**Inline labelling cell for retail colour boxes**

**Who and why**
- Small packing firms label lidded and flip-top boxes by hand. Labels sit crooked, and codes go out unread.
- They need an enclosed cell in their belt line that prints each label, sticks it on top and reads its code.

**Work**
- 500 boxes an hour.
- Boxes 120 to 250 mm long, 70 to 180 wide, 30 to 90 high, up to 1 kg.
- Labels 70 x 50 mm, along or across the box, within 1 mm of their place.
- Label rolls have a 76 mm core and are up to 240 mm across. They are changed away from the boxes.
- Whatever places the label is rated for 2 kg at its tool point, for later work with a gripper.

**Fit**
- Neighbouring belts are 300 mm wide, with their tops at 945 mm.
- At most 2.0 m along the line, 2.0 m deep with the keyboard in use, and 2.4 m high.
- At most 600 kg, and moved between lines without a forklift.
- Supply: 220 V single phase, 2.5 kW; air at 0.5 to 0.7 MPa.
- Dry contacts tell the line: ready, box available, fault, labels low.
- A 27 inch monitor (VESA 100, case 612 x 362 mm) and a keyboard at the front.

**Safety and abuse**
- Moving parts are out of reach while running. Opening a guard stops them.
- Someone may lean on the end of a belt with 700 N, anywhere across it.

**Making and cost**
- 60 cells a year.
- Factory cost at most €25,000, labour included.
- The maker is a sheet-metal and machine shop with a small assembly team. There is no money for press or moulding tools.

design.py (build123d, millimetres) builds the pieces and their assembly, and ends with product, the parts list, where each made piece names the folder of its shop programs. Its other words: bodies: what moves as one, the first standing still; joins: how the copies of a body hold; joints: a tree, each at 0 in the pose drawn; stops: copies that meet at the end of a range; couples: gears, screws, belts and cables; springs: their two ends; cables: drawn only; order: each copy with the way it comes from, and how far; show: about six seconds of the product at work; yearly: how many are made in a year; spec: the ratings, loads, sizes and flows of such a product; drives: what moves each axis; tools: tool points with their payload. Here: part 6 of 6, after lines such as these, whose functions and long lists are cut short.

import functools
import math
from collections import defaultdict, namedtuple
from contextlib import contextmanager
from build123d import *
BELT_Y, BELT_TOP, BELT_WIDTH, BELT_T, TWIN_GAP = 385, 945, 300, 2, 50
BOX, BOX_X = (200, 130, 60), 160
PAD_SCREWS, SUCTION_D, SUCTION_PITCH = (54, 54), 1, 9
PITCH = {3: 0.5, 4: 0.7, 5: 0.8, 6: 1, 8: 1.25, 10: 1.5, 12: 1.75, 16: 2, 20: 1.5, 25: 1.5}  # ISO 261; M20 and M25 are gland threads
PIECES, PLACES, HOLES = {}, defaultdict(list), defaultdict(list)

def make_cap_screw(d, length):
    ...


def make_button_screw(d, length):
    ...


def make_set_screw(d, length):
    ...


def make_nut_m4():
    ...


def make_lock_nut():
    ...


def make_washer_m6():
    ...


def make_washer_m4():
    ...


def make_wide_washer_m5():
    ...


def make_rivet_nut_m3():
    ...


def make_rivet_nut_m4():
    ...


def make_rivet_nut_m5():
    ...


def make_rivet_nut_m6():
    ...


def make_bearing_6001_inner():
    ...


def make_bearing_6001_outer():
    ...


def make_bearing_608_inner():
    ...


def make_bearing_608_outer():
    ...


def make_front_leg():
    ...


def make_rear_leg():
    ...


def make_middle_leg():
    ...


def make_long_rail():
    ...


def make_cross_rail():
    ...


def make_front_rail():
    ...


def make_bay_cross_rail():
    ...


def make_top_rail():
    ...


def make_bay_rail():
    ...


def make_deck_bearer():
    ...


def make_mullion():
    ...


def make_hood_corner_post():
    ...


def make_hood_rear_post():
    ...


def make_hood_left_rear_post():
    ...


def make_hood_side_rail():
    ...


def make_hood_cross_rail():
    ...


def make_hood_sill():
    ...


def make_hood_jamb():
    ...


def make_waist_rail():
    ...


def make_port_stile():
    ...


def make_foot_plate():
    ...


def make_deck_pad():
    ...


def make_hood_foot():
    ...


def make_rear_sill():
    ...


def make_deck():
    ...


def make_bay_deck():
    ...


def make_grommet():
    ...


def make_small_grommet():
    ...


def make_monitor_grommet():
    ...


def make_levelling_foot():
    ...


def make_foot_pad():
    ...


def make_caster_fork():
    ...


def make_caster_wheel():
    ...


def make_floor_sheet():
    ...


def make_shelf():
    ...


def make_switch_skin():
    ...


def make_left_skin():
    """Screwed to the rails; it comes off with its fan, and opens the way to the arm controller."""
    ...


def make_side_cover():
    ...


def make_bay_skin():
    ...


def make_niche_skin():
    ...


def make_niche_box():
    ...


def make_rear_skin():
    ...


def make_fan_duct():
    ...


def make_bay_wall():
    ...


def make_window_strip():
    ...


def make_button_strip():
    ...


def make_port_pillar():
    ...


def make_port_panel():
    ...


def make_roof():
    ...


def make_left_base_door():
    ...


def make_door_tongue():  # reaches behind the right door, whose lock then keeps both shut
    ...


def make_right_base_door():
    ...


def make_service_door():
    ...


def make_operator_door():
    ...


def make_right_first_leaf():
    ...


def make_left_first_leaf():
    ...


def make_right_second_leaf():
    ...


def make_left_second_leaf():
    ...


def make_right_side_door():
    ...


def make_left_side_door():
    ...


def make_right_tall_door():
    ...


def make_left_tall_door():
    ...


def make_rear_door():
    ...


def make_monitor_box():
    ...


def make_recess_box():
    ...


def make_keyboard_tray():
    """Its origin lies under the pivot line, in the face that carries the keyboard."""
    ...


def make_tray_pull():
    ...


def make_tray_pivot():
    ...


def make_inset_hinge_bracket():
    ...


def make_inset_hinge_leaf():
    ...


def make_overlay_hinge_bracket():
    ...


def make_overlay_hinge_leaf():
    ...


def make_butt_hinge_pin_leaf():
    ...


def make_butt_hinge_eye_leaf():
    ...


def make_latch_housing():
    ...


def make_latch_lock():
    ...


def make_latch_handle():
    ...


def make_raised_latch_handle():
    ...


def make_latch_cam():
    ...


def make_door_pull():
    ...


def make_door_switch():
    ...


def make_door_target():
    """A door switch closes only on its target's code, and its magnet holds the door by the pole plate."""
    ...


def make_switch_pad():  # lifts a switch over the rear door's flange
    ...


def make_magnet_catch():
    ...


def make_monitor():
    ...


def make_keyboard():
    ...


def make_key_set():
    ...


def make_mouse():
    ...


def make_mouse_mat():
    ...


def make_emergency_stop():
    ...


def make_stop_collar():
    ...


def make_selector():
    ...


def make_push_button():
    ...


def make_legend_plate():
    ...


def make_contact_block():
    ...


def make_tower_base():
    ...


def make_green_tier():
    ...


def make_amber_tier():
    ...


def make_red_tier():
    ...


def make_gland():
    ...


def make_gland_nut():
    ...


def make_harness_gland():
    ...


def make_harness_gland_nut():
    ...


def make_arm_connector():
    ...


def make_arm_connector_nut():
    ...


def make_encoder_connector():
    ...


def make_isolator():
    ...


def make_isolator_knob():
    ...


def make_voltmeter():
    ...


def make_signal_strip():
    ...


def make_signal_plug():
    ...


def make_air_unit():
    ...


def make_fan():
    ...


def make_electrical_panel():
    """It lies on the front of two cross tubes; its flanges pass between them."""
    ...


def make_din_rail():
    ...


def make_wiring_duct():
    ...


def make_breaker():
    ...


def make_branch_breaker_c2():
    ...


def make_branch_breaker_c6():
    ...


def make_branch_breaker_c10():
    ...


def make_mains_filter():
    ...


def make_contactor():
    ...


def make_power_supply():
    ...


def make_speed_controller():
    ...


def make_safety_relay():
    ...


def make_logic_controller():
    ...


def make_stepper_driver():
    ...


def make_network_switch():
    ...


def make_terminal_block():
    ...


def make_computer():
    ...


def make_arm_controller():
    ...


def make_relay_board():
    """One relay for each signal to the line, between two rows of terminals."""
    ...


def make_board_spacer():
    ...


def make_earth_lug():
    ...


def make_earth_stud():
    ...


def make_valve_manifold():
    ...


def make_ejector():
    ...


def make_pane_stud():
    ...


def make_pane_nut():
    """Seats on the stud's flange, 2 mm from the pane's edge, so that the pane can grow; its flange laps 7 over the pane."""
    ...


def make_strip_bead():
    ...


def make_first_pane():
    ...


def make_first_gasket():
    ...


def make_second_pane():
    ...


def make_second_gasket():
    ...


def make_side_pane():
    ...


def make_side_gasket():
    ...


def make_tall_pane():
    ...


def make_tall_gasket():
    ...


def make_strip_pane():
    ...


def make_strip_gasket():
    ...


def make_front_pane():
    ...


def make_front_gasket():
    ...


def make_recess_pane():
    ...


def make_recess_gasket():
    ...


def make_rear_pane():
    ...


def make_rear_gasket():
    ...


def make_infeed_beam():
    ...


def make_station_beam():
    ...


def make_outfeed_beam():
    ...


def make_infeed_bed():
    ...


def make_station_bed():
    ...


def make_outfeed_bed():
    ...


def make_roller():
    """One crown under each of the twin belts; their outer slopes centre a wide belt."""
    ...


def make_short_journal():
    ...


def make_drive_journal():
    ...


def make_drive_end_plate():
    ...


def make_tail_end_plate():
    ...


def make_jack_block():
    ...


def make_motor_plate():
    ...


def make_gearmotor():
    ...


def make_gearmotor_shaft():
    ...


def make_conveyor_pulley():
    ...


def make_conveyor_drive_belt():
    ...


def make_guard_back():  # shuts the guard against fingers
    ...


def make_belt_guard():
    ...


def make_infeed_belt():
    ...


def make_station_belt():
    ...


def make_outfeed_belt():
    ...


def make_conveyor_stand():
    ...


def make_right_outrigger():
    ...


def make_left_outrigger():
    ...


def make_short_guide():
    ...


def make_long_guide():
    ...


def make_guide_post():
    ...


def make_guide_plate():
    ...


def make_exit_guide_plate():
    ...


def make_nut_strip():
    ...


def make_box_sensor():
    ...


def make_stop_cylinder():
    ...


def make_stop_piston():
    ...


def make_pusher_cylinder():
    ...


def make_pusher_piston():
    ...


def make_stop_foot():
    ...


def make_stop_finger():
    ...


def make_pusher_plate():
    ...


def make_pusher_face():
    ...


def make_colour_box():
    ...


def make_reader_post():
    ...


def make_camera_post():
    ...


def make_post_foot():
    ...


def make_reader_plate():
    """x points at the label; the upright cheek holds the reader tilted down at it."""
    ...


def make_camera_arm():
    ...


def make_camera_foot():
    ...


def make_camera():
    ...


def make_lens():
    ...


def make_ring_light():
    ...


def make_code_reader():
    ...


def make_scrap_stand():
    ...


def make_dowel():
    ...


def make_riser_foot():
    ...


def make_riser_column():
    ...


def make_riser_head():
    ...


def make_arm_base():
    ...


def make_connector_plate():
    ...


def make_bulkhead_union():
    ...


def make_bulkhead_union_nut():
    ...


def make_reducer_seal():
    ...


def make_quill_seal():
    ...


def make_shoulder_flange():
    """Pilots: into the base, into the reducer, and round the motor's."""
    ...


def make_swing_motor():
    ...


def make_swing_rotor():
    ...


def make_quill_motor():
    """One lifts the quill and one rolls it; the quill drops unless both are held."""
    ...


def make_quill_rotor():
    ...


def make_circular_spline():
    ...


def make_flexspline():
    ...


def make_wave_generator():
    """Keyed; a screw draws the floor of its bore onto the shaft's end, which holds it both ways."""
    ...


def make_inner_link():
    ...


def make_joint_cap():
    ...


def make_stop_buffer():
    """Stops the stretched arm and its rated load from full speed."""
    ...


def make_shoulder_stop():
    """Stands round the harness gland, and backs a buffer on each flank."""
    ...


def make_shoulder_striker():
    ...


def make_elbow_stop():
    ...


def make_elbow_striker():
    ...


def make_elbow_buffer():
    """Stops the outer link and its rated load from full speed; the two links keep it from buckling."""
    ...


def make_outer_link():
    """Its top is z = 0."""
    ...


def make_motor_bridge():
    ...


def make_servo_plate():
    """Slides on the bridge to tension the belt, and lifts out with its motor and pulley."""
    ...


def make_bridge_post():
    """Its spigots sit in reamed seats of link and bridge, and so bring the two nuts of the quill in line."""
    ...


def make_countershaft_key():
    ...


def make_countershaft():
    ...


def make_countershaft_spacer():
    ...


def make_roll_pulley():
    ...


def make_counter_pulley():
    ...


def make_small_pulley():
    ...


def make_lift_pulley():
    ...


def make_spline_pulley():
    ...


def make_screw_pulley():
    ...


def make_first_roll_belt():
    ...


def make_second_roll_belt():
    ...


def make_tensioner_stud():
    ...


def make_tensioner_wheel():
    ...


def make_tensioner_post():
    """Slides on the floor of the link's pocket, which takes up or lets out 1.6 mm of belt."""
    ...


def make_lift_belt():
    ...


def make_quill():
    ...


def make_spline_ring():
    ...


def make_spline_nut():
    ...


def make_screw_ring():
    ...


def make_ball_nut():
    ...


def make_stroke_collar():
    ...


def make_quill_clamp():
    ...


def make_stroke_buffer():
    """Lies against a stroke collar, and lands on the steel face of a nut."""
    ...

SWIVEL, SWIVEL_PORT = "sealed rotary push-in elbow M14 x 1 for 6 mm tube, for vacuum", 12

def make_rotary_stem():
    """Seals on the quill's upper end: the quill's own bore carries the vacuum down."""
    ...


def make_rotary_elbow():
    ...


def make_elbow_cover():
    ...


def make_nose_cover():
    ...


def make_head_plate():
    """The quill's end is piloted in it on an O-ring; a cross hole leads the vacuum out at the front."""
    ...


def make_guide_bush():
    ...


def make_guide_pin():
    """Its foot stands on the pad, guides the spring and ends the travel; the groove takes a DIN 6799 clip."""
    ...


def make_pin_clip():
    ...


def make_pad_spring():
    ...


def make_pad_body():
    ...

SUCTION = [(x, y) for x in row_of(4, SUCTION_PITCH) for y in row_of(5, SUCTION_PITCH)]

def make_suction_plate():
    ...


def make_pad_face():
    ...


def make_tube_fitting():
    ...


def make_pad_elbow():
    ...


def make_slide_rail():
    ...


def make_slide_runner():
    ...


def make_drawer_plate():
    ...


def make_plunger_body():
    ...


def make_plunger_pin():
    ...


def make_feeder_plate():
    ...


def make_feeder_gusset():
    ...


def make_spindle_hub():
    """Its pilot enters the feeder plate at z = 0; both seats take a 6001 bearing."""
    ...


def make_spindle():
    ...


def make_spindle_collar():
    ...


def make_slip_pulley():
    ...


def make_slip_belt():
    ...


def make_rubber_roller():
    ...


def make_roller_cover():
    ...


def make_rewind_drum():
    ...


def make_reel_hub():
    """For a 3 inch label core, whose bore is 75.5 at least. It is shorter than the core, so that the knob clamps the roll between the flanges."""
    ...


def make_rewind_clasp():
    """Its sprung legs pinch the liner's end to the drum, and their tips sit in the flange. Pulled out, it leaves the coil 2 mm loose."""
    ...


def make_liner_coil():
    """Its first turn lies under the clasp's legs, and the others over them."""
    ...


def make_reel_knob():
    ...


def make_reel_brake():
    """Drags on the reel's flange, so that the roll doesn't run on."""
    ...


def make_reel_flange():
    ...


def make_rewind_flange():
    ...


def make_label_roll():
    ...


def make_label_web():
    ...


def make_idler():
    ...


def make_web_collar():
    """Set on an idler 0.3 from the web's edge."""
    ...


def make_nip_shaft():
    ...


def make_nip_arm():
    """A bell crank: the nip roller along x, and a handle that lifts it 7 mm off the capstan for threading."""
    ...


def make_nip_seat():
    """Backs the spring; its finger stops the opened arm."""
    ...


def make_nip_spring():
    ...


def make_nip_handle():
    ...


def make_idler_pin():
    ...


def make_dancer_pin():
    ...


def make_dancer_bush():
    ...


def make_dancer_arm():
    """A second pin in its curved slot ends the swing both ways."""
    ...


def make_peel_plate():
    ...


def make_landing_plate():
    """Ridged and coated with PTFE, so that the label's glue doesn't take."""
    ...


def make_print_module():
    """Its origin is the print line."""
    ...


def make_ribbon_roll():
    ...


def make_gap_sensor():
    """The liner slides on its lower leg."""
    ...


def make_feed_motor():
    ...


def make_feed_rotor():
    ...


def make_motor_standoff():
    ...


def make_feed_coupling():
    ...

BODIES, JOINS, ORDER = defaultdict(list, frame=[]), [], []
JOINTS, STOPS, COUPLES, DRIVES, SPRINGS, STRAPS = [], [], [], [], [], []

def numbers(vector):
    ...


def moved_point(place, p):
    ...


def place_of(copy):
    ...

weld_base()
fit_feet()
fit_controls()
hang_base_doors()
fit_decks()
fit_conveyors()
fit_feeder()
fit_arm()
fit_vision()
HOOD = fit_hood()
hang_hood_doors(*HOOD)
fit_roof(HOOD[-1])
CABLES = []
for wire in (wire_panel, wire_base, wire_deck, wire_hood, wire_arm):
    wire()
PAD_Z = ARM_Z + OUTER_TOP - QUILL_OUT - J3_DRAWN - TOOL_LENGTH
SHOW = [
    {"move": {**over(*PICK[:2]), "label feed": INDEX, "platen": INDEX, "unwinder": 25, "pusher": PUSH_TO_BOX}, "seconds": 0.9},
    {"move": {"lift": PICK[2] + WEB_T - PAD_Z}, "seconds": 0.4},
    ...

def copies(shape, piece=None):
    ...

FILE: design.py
def entry(piece):
    """A piece's line in the parts list, with the threads that its screws need."""
    tapped = [{"male": False, "d": h.d, "pitch": PITCH[h.d], "from": h.at, "to": numbers(Vector(h.at) + Vector(h.along) * h.depth)}
              for h in HOLES[piece] if h.kind == "tap" and "bought" in PIECES[piece]]
    threads = PIECES[piece].get("threads", []) + tapped
    return {**PIECES[piece], **({"threads": threads} if threads else {})}


def vacuum_way(first, inlet, last, outlet, clear):
    """The passage between two tubes of the vacuum line."""
    return {"of": "air", "bar": 0.6, "in": moved_point(place_of(first), inlet), "out": moved_point(place_of(last), outlet), "bore": clear}


if __name__ == "__main__":
    assembly = Compound(children=[
        *copies(make_long_rail),  # Long rail
        *copies(make_cross_rail),  # Cross rail
        *copies(make_front_leg),  # Front leg
        *copies(make_rear_leg),  # Rear leg
        *copies(make_middle_leg),  # Middle leg
        *copies(make_bay_rail),  # Bay rail
        *copies(make_top_rail),  # Top rail
        *copies(make_mullion),  # Mullion
        *copies(make_front_rail),  # Front rail
        *copies(make_bay_cross_rail),  # Bay cross rail
        *copies(make_shelf),  # Shelf
        *copies(make_deck_bearer),  # Deck bearer
        *copies(make_deck_pad),  # Deck pad
        *copies(make_foot_plate),  # Foot plate
        *copies(make_floor_sheet),  # Floor sheet
        *copies(make_switch_skin),  # Switch skin
        *copies(make_fan_duct),  # Fan duct
        *copies(make_side_cover),  # Side cover
        *copies(make_niche_skin),  # Niche skin
        *copies(make_niche_box),  # Niche box
        *copies(make_bay_skin),  # Bay skin
        *copies(make_rear_skin),  # Rear skin
        *copies(make_earth_stud),  # Earth stud
        *copies(make_caster_fork),  # Caster fork
        *copies(make_caster_wheel),  # Caster wheel
        *copies(make_levelling_foot),  # Levelling foot
        *copies(make_foot_pad),  # Foot pad
        *copies(make_lock_nut),  # Lock nut
        *copies(make_electrical_panel),  # Electrical panel
        *copies(make_wiring_duct),  # Wiring duct
        *copies(make_rivet_nut_m4),  # Rivet nut m4
        *copies(make_din_rail),  # Din rail
        *copies(make_speed_controller),  # Speed controller
        *copies(make_power_supply),  # Power supply
        *copies(make_contactor),  # Contactor
        *copies(make_mains_filter),  # Mains filter
        *copies(make_breaker),  # Breaker
        *copies(make_branch_breaker_c2),  # Branch breaker c2
        *copies(make_branch_breaker_c6),  # Branch breaker c6
        *copies(make_branch_breaker_c10),  # Branch breaker c10
        *copies(make_stepper_driver),  # Stepper driver
        *copies(make_network_switch),  # Network switch
        *copies(make_logic_controller),  # Logic controller
        *copies(make_safety_relay),  # Safety relay
        *copies(make_terminal_block),  # Terminal block
        *copies(make_earth_lug),  # Earth lug
        *copies(make_rivet_nut_m6),  # Rivet nut m6
        *copies(make_rivet_nut_m3),  # Rivet nut m3
        *copies(make_board_spacer),  # Board spacer
        *copies(make_relay_board),  # Relay board
        *copies(make_rivet_nut_m5),  # Rivet nut m5
        *copies(make_computer),  # Computer
        *copies(make_arm_controller),  # Arm controller
        *copies(make_fan),  # Fan
        *copies(make_left_skin),  # Left skin
        *copies(make_door_pull),  # Door pull
        *copies(make_isolator),  # Isolator
        *copies(make_isolator_knob),  # Isolator knob
        *copies(make_voltmeter),  # Voltmeter
        *copies(make_signal_strip),  # Signal strip
        *copies(make_signal_plug),  # Signal plug
        *copies(make_air_unit),  # Air unit
        *copies(make_gland),  # Gland
        *copies(make_gland_nut),  # Gland nut
        *copies(make_magnet_catch),  # Magnet catch
        *copies(make_left_base_door),  # Left base door
        *copies(make_inset_hinge_bracket),  # Inset hinge bracket
        *copies(make_inset_hinge_leaf),  # Inset hinge leaf
        *copies(make_door_tongue),  # Door tongue
        *copies(make_right_base_door),  # Right base door
        *copies(make_latch_housing),  # Latch housing
        *copies(make_latch_lock),  # Latch lock
        *copies(make_latch_handle),  # Latch handle
        *copies(make_latch_cam),  # Latch cam
        *copies(make_service_door),  # Service door
        *copies(make_raised_latch_handle),  # Raised latch handle
        *copies(make_bay_deck),  # Bay deck
        *copies(make_bay_wall),  # Bay wall
        *copies(make_deck),  # Deck
        *copies(make_grommet),  # Grommet
        *copies(make_stop_foot),  # Stop foot
        *copies(make_stop_cylinder),  # Stop cylinder
        *copies(make_stop_piston),  # Stop piston
        *copies(make_stop_finger),  # Stop finger
        *copies(make_station_bed),  # Station bed
        *copies(make_station_beam),  # Station beam
        *copies(make_nut_strip),  # Nut strip
        *copies(make_roller),  # Roller
        *copies(make_drive_journal),  # Drive journal
        *copies(make_short_journal),  # Short journal
        *copies(make_station_belt),  # Station belt
        *copies(make_drive_end_plate),  # Drive end plate
        *copies(make_bearing_6001_outer),  # Bearing 6001 outer
        *copies(make_bearing_6001_inner),  # Bearing 6001 inner
        *copies(make_tail_end_plate),  # Tail end plate
        *copies(make_jack_block),  # Jack block
        *copies(make_motor_plate),  # Motor plate
        *copies(make_gearmotor),  # Gearmotor
        *copies(make_gearmotor_shaft),  # Gearmotor shaft
        *copies(make_guard_back),  # Guard back
        *copies(make_conveyor_pulley),  # Conveyor pulley
        *copies(make_conveyor_drive_belt),  # Conveyor drive belt
        *copies(make_belt_guard),  # Belt guard
        *copies(make_conveyor_stand),  # Conveyor stand
        *copies(make_infeed_bed),  # Infeed bed
        *copies(make_infeed_beam),  # Infeed beam
        *copies(make_infeed_belt),  # Infeed belt
        *copies(make_guide_post),  # Guide post
        *copies(make_long_guide),  # Long guide
        *copies(make_guide_plate),  # Guide plate
        *copies(make_box_sensor),  # Box sensor
        *copies(make_right_outrigger),  # Right outrigger
        *copies(make_left_outrigger),  # Left outrigger
        *copies(make_outfeed_bed),  # Outfeed bed
        *copies(make_outfeed_beam),  # Outfeed beam
        *copies(make_outfeed_belt),  # Outfeed belt
        *copies(make_short_guide),  # Short guide
        *copies(make_exit_guide_plate),  # Exit guide plate
        *copies(make_pusher_plate),  # Pusher plate
        *copies(make_pusher_cylinder),  # Pusher cylinder
        *copies(make_pusher_piston),  # Pusher piston
        *copies(make_pusher_face),  # Pusher face
        *copies(make_colour_box),  # Colour box
        *copies(make_slide_rail),  # Slide rail
        *copies(make_slide_runner),  # Slide runner
        *copies(make_drawer_plate),  # Drawer plate
        *copies(make_feeder_plate),  # Feeder plate
        *copies(make_feeder_gusset),  # Feeder gusset
        *copies(make_peel_plate),  # Peel plate
        *copies(make_landing_plate),  # Landing plate
        *copies(make_spindle_hub),  # Spindle hub
        *copies(make_spindle),  # Spindle
        *copies(make_spindle_collar),  # Spindle collar
        *copies(make_rubber_roller),  # Rubber roller
        *copies(make_roller_cover),  # Roller cover
        *copies(make_slip_pulley),  # Slip pulley
        *copies(make_rewind_drum),  # Rewind drum
        *copies(make_rewind_flange),  # Rewind flange
        *copies(make_liner_coil),  # Liner coil
        *copies(make_rewind_clasp),  # Rewind clasp
        *copies(make_slip_belt),  # Slip belt
        *copies(make_idler_pin),  # Idler pin
        *copies(make_idler),  # Idler
        *copies(make_web_collar),  # Web collar
        *copies(make_reel_brake),  # Reel brake
        *copies(make_dancer_arm),  # Dancer arm
        *copies(make_dancer_bush),  # Dancer bush
        *copies(make_dancer_pin),  # Dancer pin
        *copies(make_reel_hub),  # Reel hub
        *copies(make_reel_flange),  # Reel flange
        *copies(make_label_roll),  # Label roll
        *copies(make_reel_knob),  # Reel knob
        *copies(make_feed_coupling),  # Feed coupling
        *copies(make_motor_standoff),  # Motor standoff
        *copies(make_feed_motor),  # Feed motor
        *copies(make_feed_rotor),  # Feed rotor
        *copies(make_nip_shaft),  # Nip shaft
        *copies(make_nip_arm),  # Nip arm
        *copies(make_nip_handle),  # Nip handle
        *copies(make_wide_washer_m5),  # Wide washer m5
        *copies(make_nip_spring),  # Nip spring
        *copies(make_nip_seat),  # Nip seat
        *copies(make_print_module),  # Print module
        *copies(make_ribbon_roll),  # Ribbon roll
        *copies(make_gap_sensor),  # Gap sensor
        *copies(make_label_web),  # Label web
        *copies(make_plunger_body),  # Plunger body
        *copies(make_plunger_pin),  # Plunger pin
        *copies(make_dowel),  # Dowel
        *copies(make_riser_foot),  # Riser foot
        *copies(make_riser_column),  # Riser column
        *copies(make_riser_head),  # Riser head
        *copies(make_arm_base),  # Arm base
        *copies(make_harness_gland),  # Harness gland
        *copies(make_shoulder_flange),  # Shoulder flange
        *copies(make_swing_motor),  # Swing motor
        *copies(make_swing_rotor),  # Swing rotor
        *copies(make_wave_generator),  # Wave generator
        *copies(make_reducer_seal),  # Reducer seal
        *copies(make_circular_spline),  # Circular spline
        *copies(make_flexspline),  # Flexspline
        *copies(make_connector_plate),  # Connector plate
        *copies(make_arm_connector),  # Arm connector
        *copies(make_arm_connector_nut),  # Arm connector nut
        *copies(make_encoder_connector),  # Encoder connector
        *copies(make_harness_gland_nut),  # Harness gland nut
        *copies(make_bulkhead_union),  # Bulkhead union
        *copies(make_bulkhead_union_nut),  # Bulkhead union nut
        *copies(make_shoulder_stop),  # Shoulder stop
        *copies(make_stop_buffer),  # Stop buffer
        *copies(make_inner_link),  # Inner link
        *copies(make_shoulder_striker),  # Shoulder striker
        *copies(make_elbow_stop),  # Elbow stop
        *copies(make_elbow_buffer),  # Elbow buffer
        *copies(make_outer_link),  # Outer link
        *copies(make_elbow_striker),  # Elbow striker
        *copies(make_tensioner_post),  # Tensioner post
        *copies(make_tensioner_stud),  # Tensioner stud
        *copies(make_tensioner_wheel),  # Tensioner wheel
        *copies(make_washer_m6),  # Washer m6
        *copies(make_bearing_608_outer),  # Bearing 608 outer
        *copies(make_bearing_608_inner),  # Bearing 608 inner
        *copies(make_countershaft),  # Countershaft
        *copies(make_countershaft_spacer),  # Countershaft spacer
        *copies(make_countershaft_key),  # Countershaft key
        *copies(make_small_pulley),  # Small pulley
        *copies(make_counter_pulley),  # Counter pulley
        *copies(make_spline_ring),  # Spline ring
        *copies(make_spline_nut),  # Spline nut
        *copies(make_spline_pulley),  # Spline pulley
        *copies(make_second_roll_belt),  # Second roll belt
        *copies(make_bridge_post),  # Bridge post
        *copies(make_motor_bridge),  # Motor bridge
        *copies(make_servo_plate),  # Servo plate
        *copies(make_quill_motor),  # Quill motor
        *copies(make_quill_rotor),  # Quill rotor
        *copies(make_roll_pulley),  # Roll pulley
        *copies(make_lift_pulley),  # Lift pulley
        *copies(make_screw_ring),  # Screw ring
        *copies(make_ball_nut),  # Ball nut
        *copies(make_screw_pulley),  # Screw pulley
        *copies(make_quill),  # Quill
        *copies(make_first_roll_belt),  # First roll belt
        *copies(make_lift_belt),  # Lift belt
        *copies(make_joint_cap),  # Joint cap
        *copies(make_elbow_cover),  # Elbow cover
        *copies(make_nose_cover),  # Nose cover
        *copies(make_stroke_buffer),  # Stroke buffer
        *copies(make_stroke_collar),  # Stroke collar
        *copies(make_rotary_stem),  # Rotary stem
        *copies(make_rotary_elbow),  # Rotary elbow
        *copies(make_quill_clamp),  # Quill clamp
        *copies(make_head_plate),  # Head plate
        *copies(make_guide_bush),  # Guide bush
        *copies(make_quill_seal),  # Quill seal
        *copies(make_tube_fitting),  # Tube fitting
        *copies(make_pad_body),  # Pad body
        *copies(make_guide_pin),  # Guide pin
        *copies(make_pad_elbow),  # Pad elbow
        *copies(make_pad_spring),  # Pad spring
        *copies(make_pin_clip),  # Pin clip
        *copies(make_suction_plate),  # Suction plate
        *copies(make_pad_face),  # Pad face
        *copies(make_post_foot),  # Post foot
        *copies(make_reader_post),  # Reader post
        *copies(make_reader_plate),  # Reader plate
        *copies(make_code_reader),  # Code reader
        *copies(make_camera_post),  # Camera post
        *copies(make_camera_arm),  # Camera arm
        *copies(make_camera),  # Camera
        *copies(make_lens),  # Lens
        *copies(make_ring_light),  # Ring light
        *copies(make_camera_foot),  # Camera foot
        *copies(make_scrap_stand),  # Scrap stand
        *copies(make_valve_manifold),  # Valve manifold
        *copies(make_ejector),  # Ejector
        *copies(make_hood_sill),  # Hood sill
        *copies(make_hood_jamb),  # Hood jamb
        *copies(make_hood_corner_post),  # Hood corner post
        *copies(make_waist_rail),  # Waist rail
        *copies(make_port_stile),  # Port stile
        *copies(make_hood_side_rail),  # Hood side rail
        *copies(make_hood_left_rear_post),  # Hood left rear post
        *copies(make_hood_foot),  # Hood foot
        *copies(make_port_pillar),  # Port pillar
        *copies(make_port_panel),  # Port panel
        *copies(make_hood_rear_post),  # Hood rear post
        *copies(make_hood_cross_rail),  # Hood cross rail
        *copies(make_rear_sill),  # Rear sill
        *copies(make_button_strip),  # Button strip
        *copies(make_window_strip),  # Window strip
        *copies(make_strip_gasket),  # Strip gasket
        *copies(make_strip_pane),  # Strip pane
        *copies(make_strip_bead),  # Strip bead
        *copies(make_legend_plate),  # Legend plate
        *copies(make_stop_collar),  # Stop collar
        *copies(make_emergency_stop),  # Emergency stop
        *copies(make_contact_block),  # Contact block
        *copies(make_selector),  # Selector
        *copies(make_push_button),  # Push button
        *copies(make_door_switch),  # Door switch
        *copies(make_operator_door),  # Operator door
        *copies(make_monitor_box),  # Monitor box
        *copies(make_recess_box),  # Recess box
        *copies(make_pane_stud),  # Pane stud
        *copies(make_recess_gasket),  # Recess gasket
        *copies(make_recess_pane),  # Recess pane
        *copies(make_pane_nut),  # Pane nut
        *copies(make_washer_m4),  # Washer m4
        *copies(make_nut_m4),  # Nut m4
        *copies(make_small_grommet),  # Small grommet
        *copies(make_monitor_grommet),  # Monitor grommet
        *copies(make_monitor),  # Monitor
        *copies(make_keyboard_tray),  # Keyboard tray
        *copies(make_tray_pull),  # Tray pull
        *copies(make_tray_pivot),  # Tray pivot
        *copies(make_keyboard),  # Keyboard
        *copies(make_key_set),  # Key set
        *copies(make_mouse_mat),  # Mouse mat
        *copies(make_mouse),  # Mouse
        *copies(make_front_gasket),  # Front gasket
        *copies(make_front_pane),  # Front pane
        *copies(make_door_target),  # Door target
        *copies(make_right_side_door),  # Right side door
        *copies(make_overlay_hinge_bracket),  # Overlay hinge bracket
        *copies(make_overlay_hinge_leaf),  # Overlay hinge leaf
        *copies(make_side_gasket),  # Side gasket
        *copies(make_side_pane),  # Side pane
        *copies(make_right_tall_door),  # Right tall door
        *copies(make_tall_gasket),  # Tall gasket
        *copies(make_tall_pane),  # Tall pane
        *copies(make_right_first_leaf),  # Right first leaf
        *copies(make_first_gasket),  # First gasket
        *copies(make_first_pane),  # First pane
        *copies(make_right_second_leaf),  # Right second leaf
        *copies(make_second_gasket),  # Second gasket
        *copies(make_second_pane),  # Second pane
        *copies(make_butt_hinge_pin_leaf),  # Butt hinge pin leaf
        *copies(make_butt_hinge_eye_leaf),  # Butt hinge eye leaf
        *copies(make_switch_pad),  # Switch pad
        *copies(make_rear_door),  # Rear door
        *copies(make_rear_gasket),  # Rear gasket
        *copies(make_rear_pane),  # Rear pane
        *copies(make_left_side_door),  # Left side door
        *copies(make_left_tall_door),  # Left tall door
        *copies(make_left_first_leaf),  # Left first leaf
        *copies(make_left_second_leaf),  # Left second leaf
        *copies(make_roof),  # Roof
        *copies(make_tower_base),  # Tower base
        *copies(make_green_tier),  # Green tier
        *copies(make_amber_tier),  # Amber tier
        *copies(make_red_tier),  # Red tier
        *copies(make_button_screw(3, 6), "Button screw M3x6"),  # Button screw M3x6
        *copies(make_button_screw(3, 10), "Button screw M3x10"),  # Button screw M3x10
        *copies(make_button_screw(4, 6), "Button screw M4x6"),  # Button screw M4x6
        *copies(make_button_screw(4, 10), "Button screw M4x10"),  # Button screw M4x10
        *copies(make_button_screw(4, 12), "Button screw M4x12"),  # Button screw M4x12
        *copies(make_button_screw(4, 16), "Button screw M4x16"),  # Button screw M4x16
        *copies(make_button_screw(4, 20), "Button screw M4x20"),  # Button screw M4x20
        *copies(make_button_screw(4, 35), "Button screw M4x35"),  # Button screw M4x35
        *copies(make_button_screw(5, 10), "Button screw M5x10"),  # Button screw M5x10
        *copies(make_button_screw(5, 12), "Button screw M5x12"),  # Button screw M5x12
        *copies(make_button_screw(6, 12), "Button screw M6x12"),  # Button screw M6x12
        *copies(make_cap_screw(3, 10), "Cap screw M3x10"),  # Cap screw M3x10
        *copies(make_cap_screw(3, 12), "Cap screw M3x12"),  # Cap screw M3x12
        *copies(make_cap_screw(3, 16), "Cap screw M3x16"),  # Cap screw M3x16
        *copies(make_cap_screw(3, 20), "Cap screw M3x20"),  # Cap screw M3x20
        *copies(make_cap_screw(4, 10), "Cap screw M4x10"),  # Cap screw M4x10
        *copies(make_cap_screw(4, 12), "Cap screw M4x12"),  # Cap screw M4x12
        *copies(make_cap_screw(4, 16), "Cap screw M4x16"),  # Cap screw M4x16
        *copies(make_cap_screw(4, 20), "Cap screw M4x20"),  # Cap screw M4x20
        *copies(make_cap_screw(4, 25), "Cap screw M4x25"),  # Cap screw M4x25
        *copies(make_cap_screw(4, 30), "Cap screw M4x30"),  # Cap screw M4x30
        *copies(make_cap_screw(4, 35), "Cap screw M4x35"),  # Cap screw M4x35
        *copies(make_cap_screw(4, 40), "Cap screw M4x40"),  # Cap screw M4x40
        *copies(make_cap_screw(5, 8), "Cap screw M5x8"),  # Cap screw M5x8
        *copies(make_cap_screw(5, 12), "Cap screw M5x12"),  # Cap screw M5x12
        *copies(make_cap_screw(5, 16), "Cap screw M5x16"),  # Cap screw M5x16
        *copies(make_cap_screw(5, 20), "Cap screw M5x20"),  # Cap screw M5x20
        *copies(make_cap_screw(5, 25), "Cap screw M5x25"),  # Cap screw M5x25
        *copies(make_cap_screw(5, 30), "Cap screw M5x30"),  # Cap screw M5x30
        *copies(make_cap_screw(5, 40), "Cap screw M5x40"),  # Cap screw M5x40
        *copies(make_cap_screw(5, 65), "Cap screw M5x65"),  # Cap screw M5x65
        *copies(make_cap_screw(6, 12), "Cap screw M6x12"),  # Cap screw M6x12
        *copies(make_cap_screw(6, 16), "Cap screw M6x16"),  # Cap screw M6x16
        *copies(make_cap_screw(6, 20), "Cap screw M6x20"),  # Cap screw M6x20
        *copies(make_cap_screw(6, 25), "Cap screw M6x25"),  # Cap screw M6x25
        *copies(make_cap_screw(6, 30), "Cap screw M6x30"),  # Cap screw M6x30
        *copies(make_cap_screw(8, 16), "Cap screw M8x16"),  # Cap screw M8x16
        *copies(make_cap_screw(8, 25), "Cap screw M8x25"),  # Cap screw M8x25
        *copies(make_cap_screw(8, 35), "Cap screw M8x35"),  # Cap screw M8x35
        *copies(make_cap_screw(10, 20), "Cap screw M10x20"),  # Cap screw M10x20
        *copies(make_cap_screw(10, 30), "Cap screw M10x30"),  # Cap screw M10x30
        *copies(make_cap_screw(10, 50), "Cap screw M10x50"),  # Cap screw M10x50
        *copies(make_set_screw(4, 5), "Set screw M4x5"),  # Set screw M4x5
        *copies(make_set_screw(4, 6), "Set screw M4x6"),  # Set screw M4x6
        *copies(make_set_screw(4, 20), "Set screw M4x20"),  # Set screw M4x20
        *copies(make_set_screw(5, 10), "Set screw M5x10"),  # Set screw M5x10
    ])

product = {
    "name": "Colour box labelling cell",
    "yearly": 60,
    "pieces": {piece: entry(piece) for piece in PLACES},
    "bodies": BODIES,
    "joins": JOINS,
    "joints": JOINTS,
    "stops": STOPS,
    "couples": COUPLES,
    "springs": SPRINGS,
    "drives": DRIVES,
    # 2 kg is what the arm is rated to carry at the tool point; its suction pad only lifts labels, of under 1 g.
    "tools": [{"on": "Pad face-1", "at": [BOX_X, BELT_Y, PAD_Z], "payload_kg": 2}],
    # 220 V, 16 A in 2.5 mm2: cord, isolator, breaker, filter, both contactors, and up to each branch breaker.
    # 220 V branches in 1 mm2: C6 to the 24 V supply (1.3 A); C6 to PC, monitor and voltmeter (1 A).
    # 220 V branches behind the contactors: C10 in 1.5 mm2 to the arm controller (5 A); a C2 in 1 mm2 to each speed controller (0.5 A).
    # 24 V, 10 A: supply, fused terminal row, then PLC, safety relay, Ethernet switch and fans; through the safety relay to stepper driver (3 A) and print module (3 A).
    # J1 to J4 (6 A peak an axis): arm controller, 13 mm lead of 13 x 0.75 mm2 with earth, power connector, harness. The arm's base has its own earth strap.
    # Their encoders (four cores each) and the 24 V brakes of J3 and J4, which share a pair: a screened 10 mm lead and a connector of their own.
    # Belt motors with tachogenerators: one speed controller and one 7 mm cable each. Label feed: stepper driver, 6 mm cable with a loop.
    # The PLC gives the feed's step pulses (two a dot line) and a start signal from the gap sensor to the print module too.
    # Box, gap and vacuum sensors, cylinder switches, buttons, valves, tower light: PLC.
    # Line signals at the green plugs: ready, box available, fault and labels low go out through the relay board;
    # downstream ready, upstream box available and line stop come in on the PLC's isolated inputs.
    # Cameras, code reader, print module: Ethernet switch and PC.
    # Emergency stop and door switches: safety relay. It stops the feeder, dumps the air and has the arm braked at once;
    # its delayed contacts then drop the arm's torque and both contactors (stop category 1).
    "cables": CABLES,
    "order": ORDER,
    "show": SHOW,
    "spec": {
        "grams": 530000,
        "volts": 220,
        "watts": 2500,
        "mates": [["Monitor box-1", "VESA 100"]],
        "flows": [vacuum_way("Bulkhead union-1", (0, 0, 10), "Bulkhead union-1", (0, 0, -20), 2),
                  vacuum_way("Rotary elbow-1", (-20, 0, SWIVEL_PORT), "Tube fitting-1", (0, 0, 16), 2),
                  vacuum_way("Pad elbow-1", (18, 0, 10), "Pad face-1", (*SUCTION[0], 1), SUCTION_D)],
    },
}
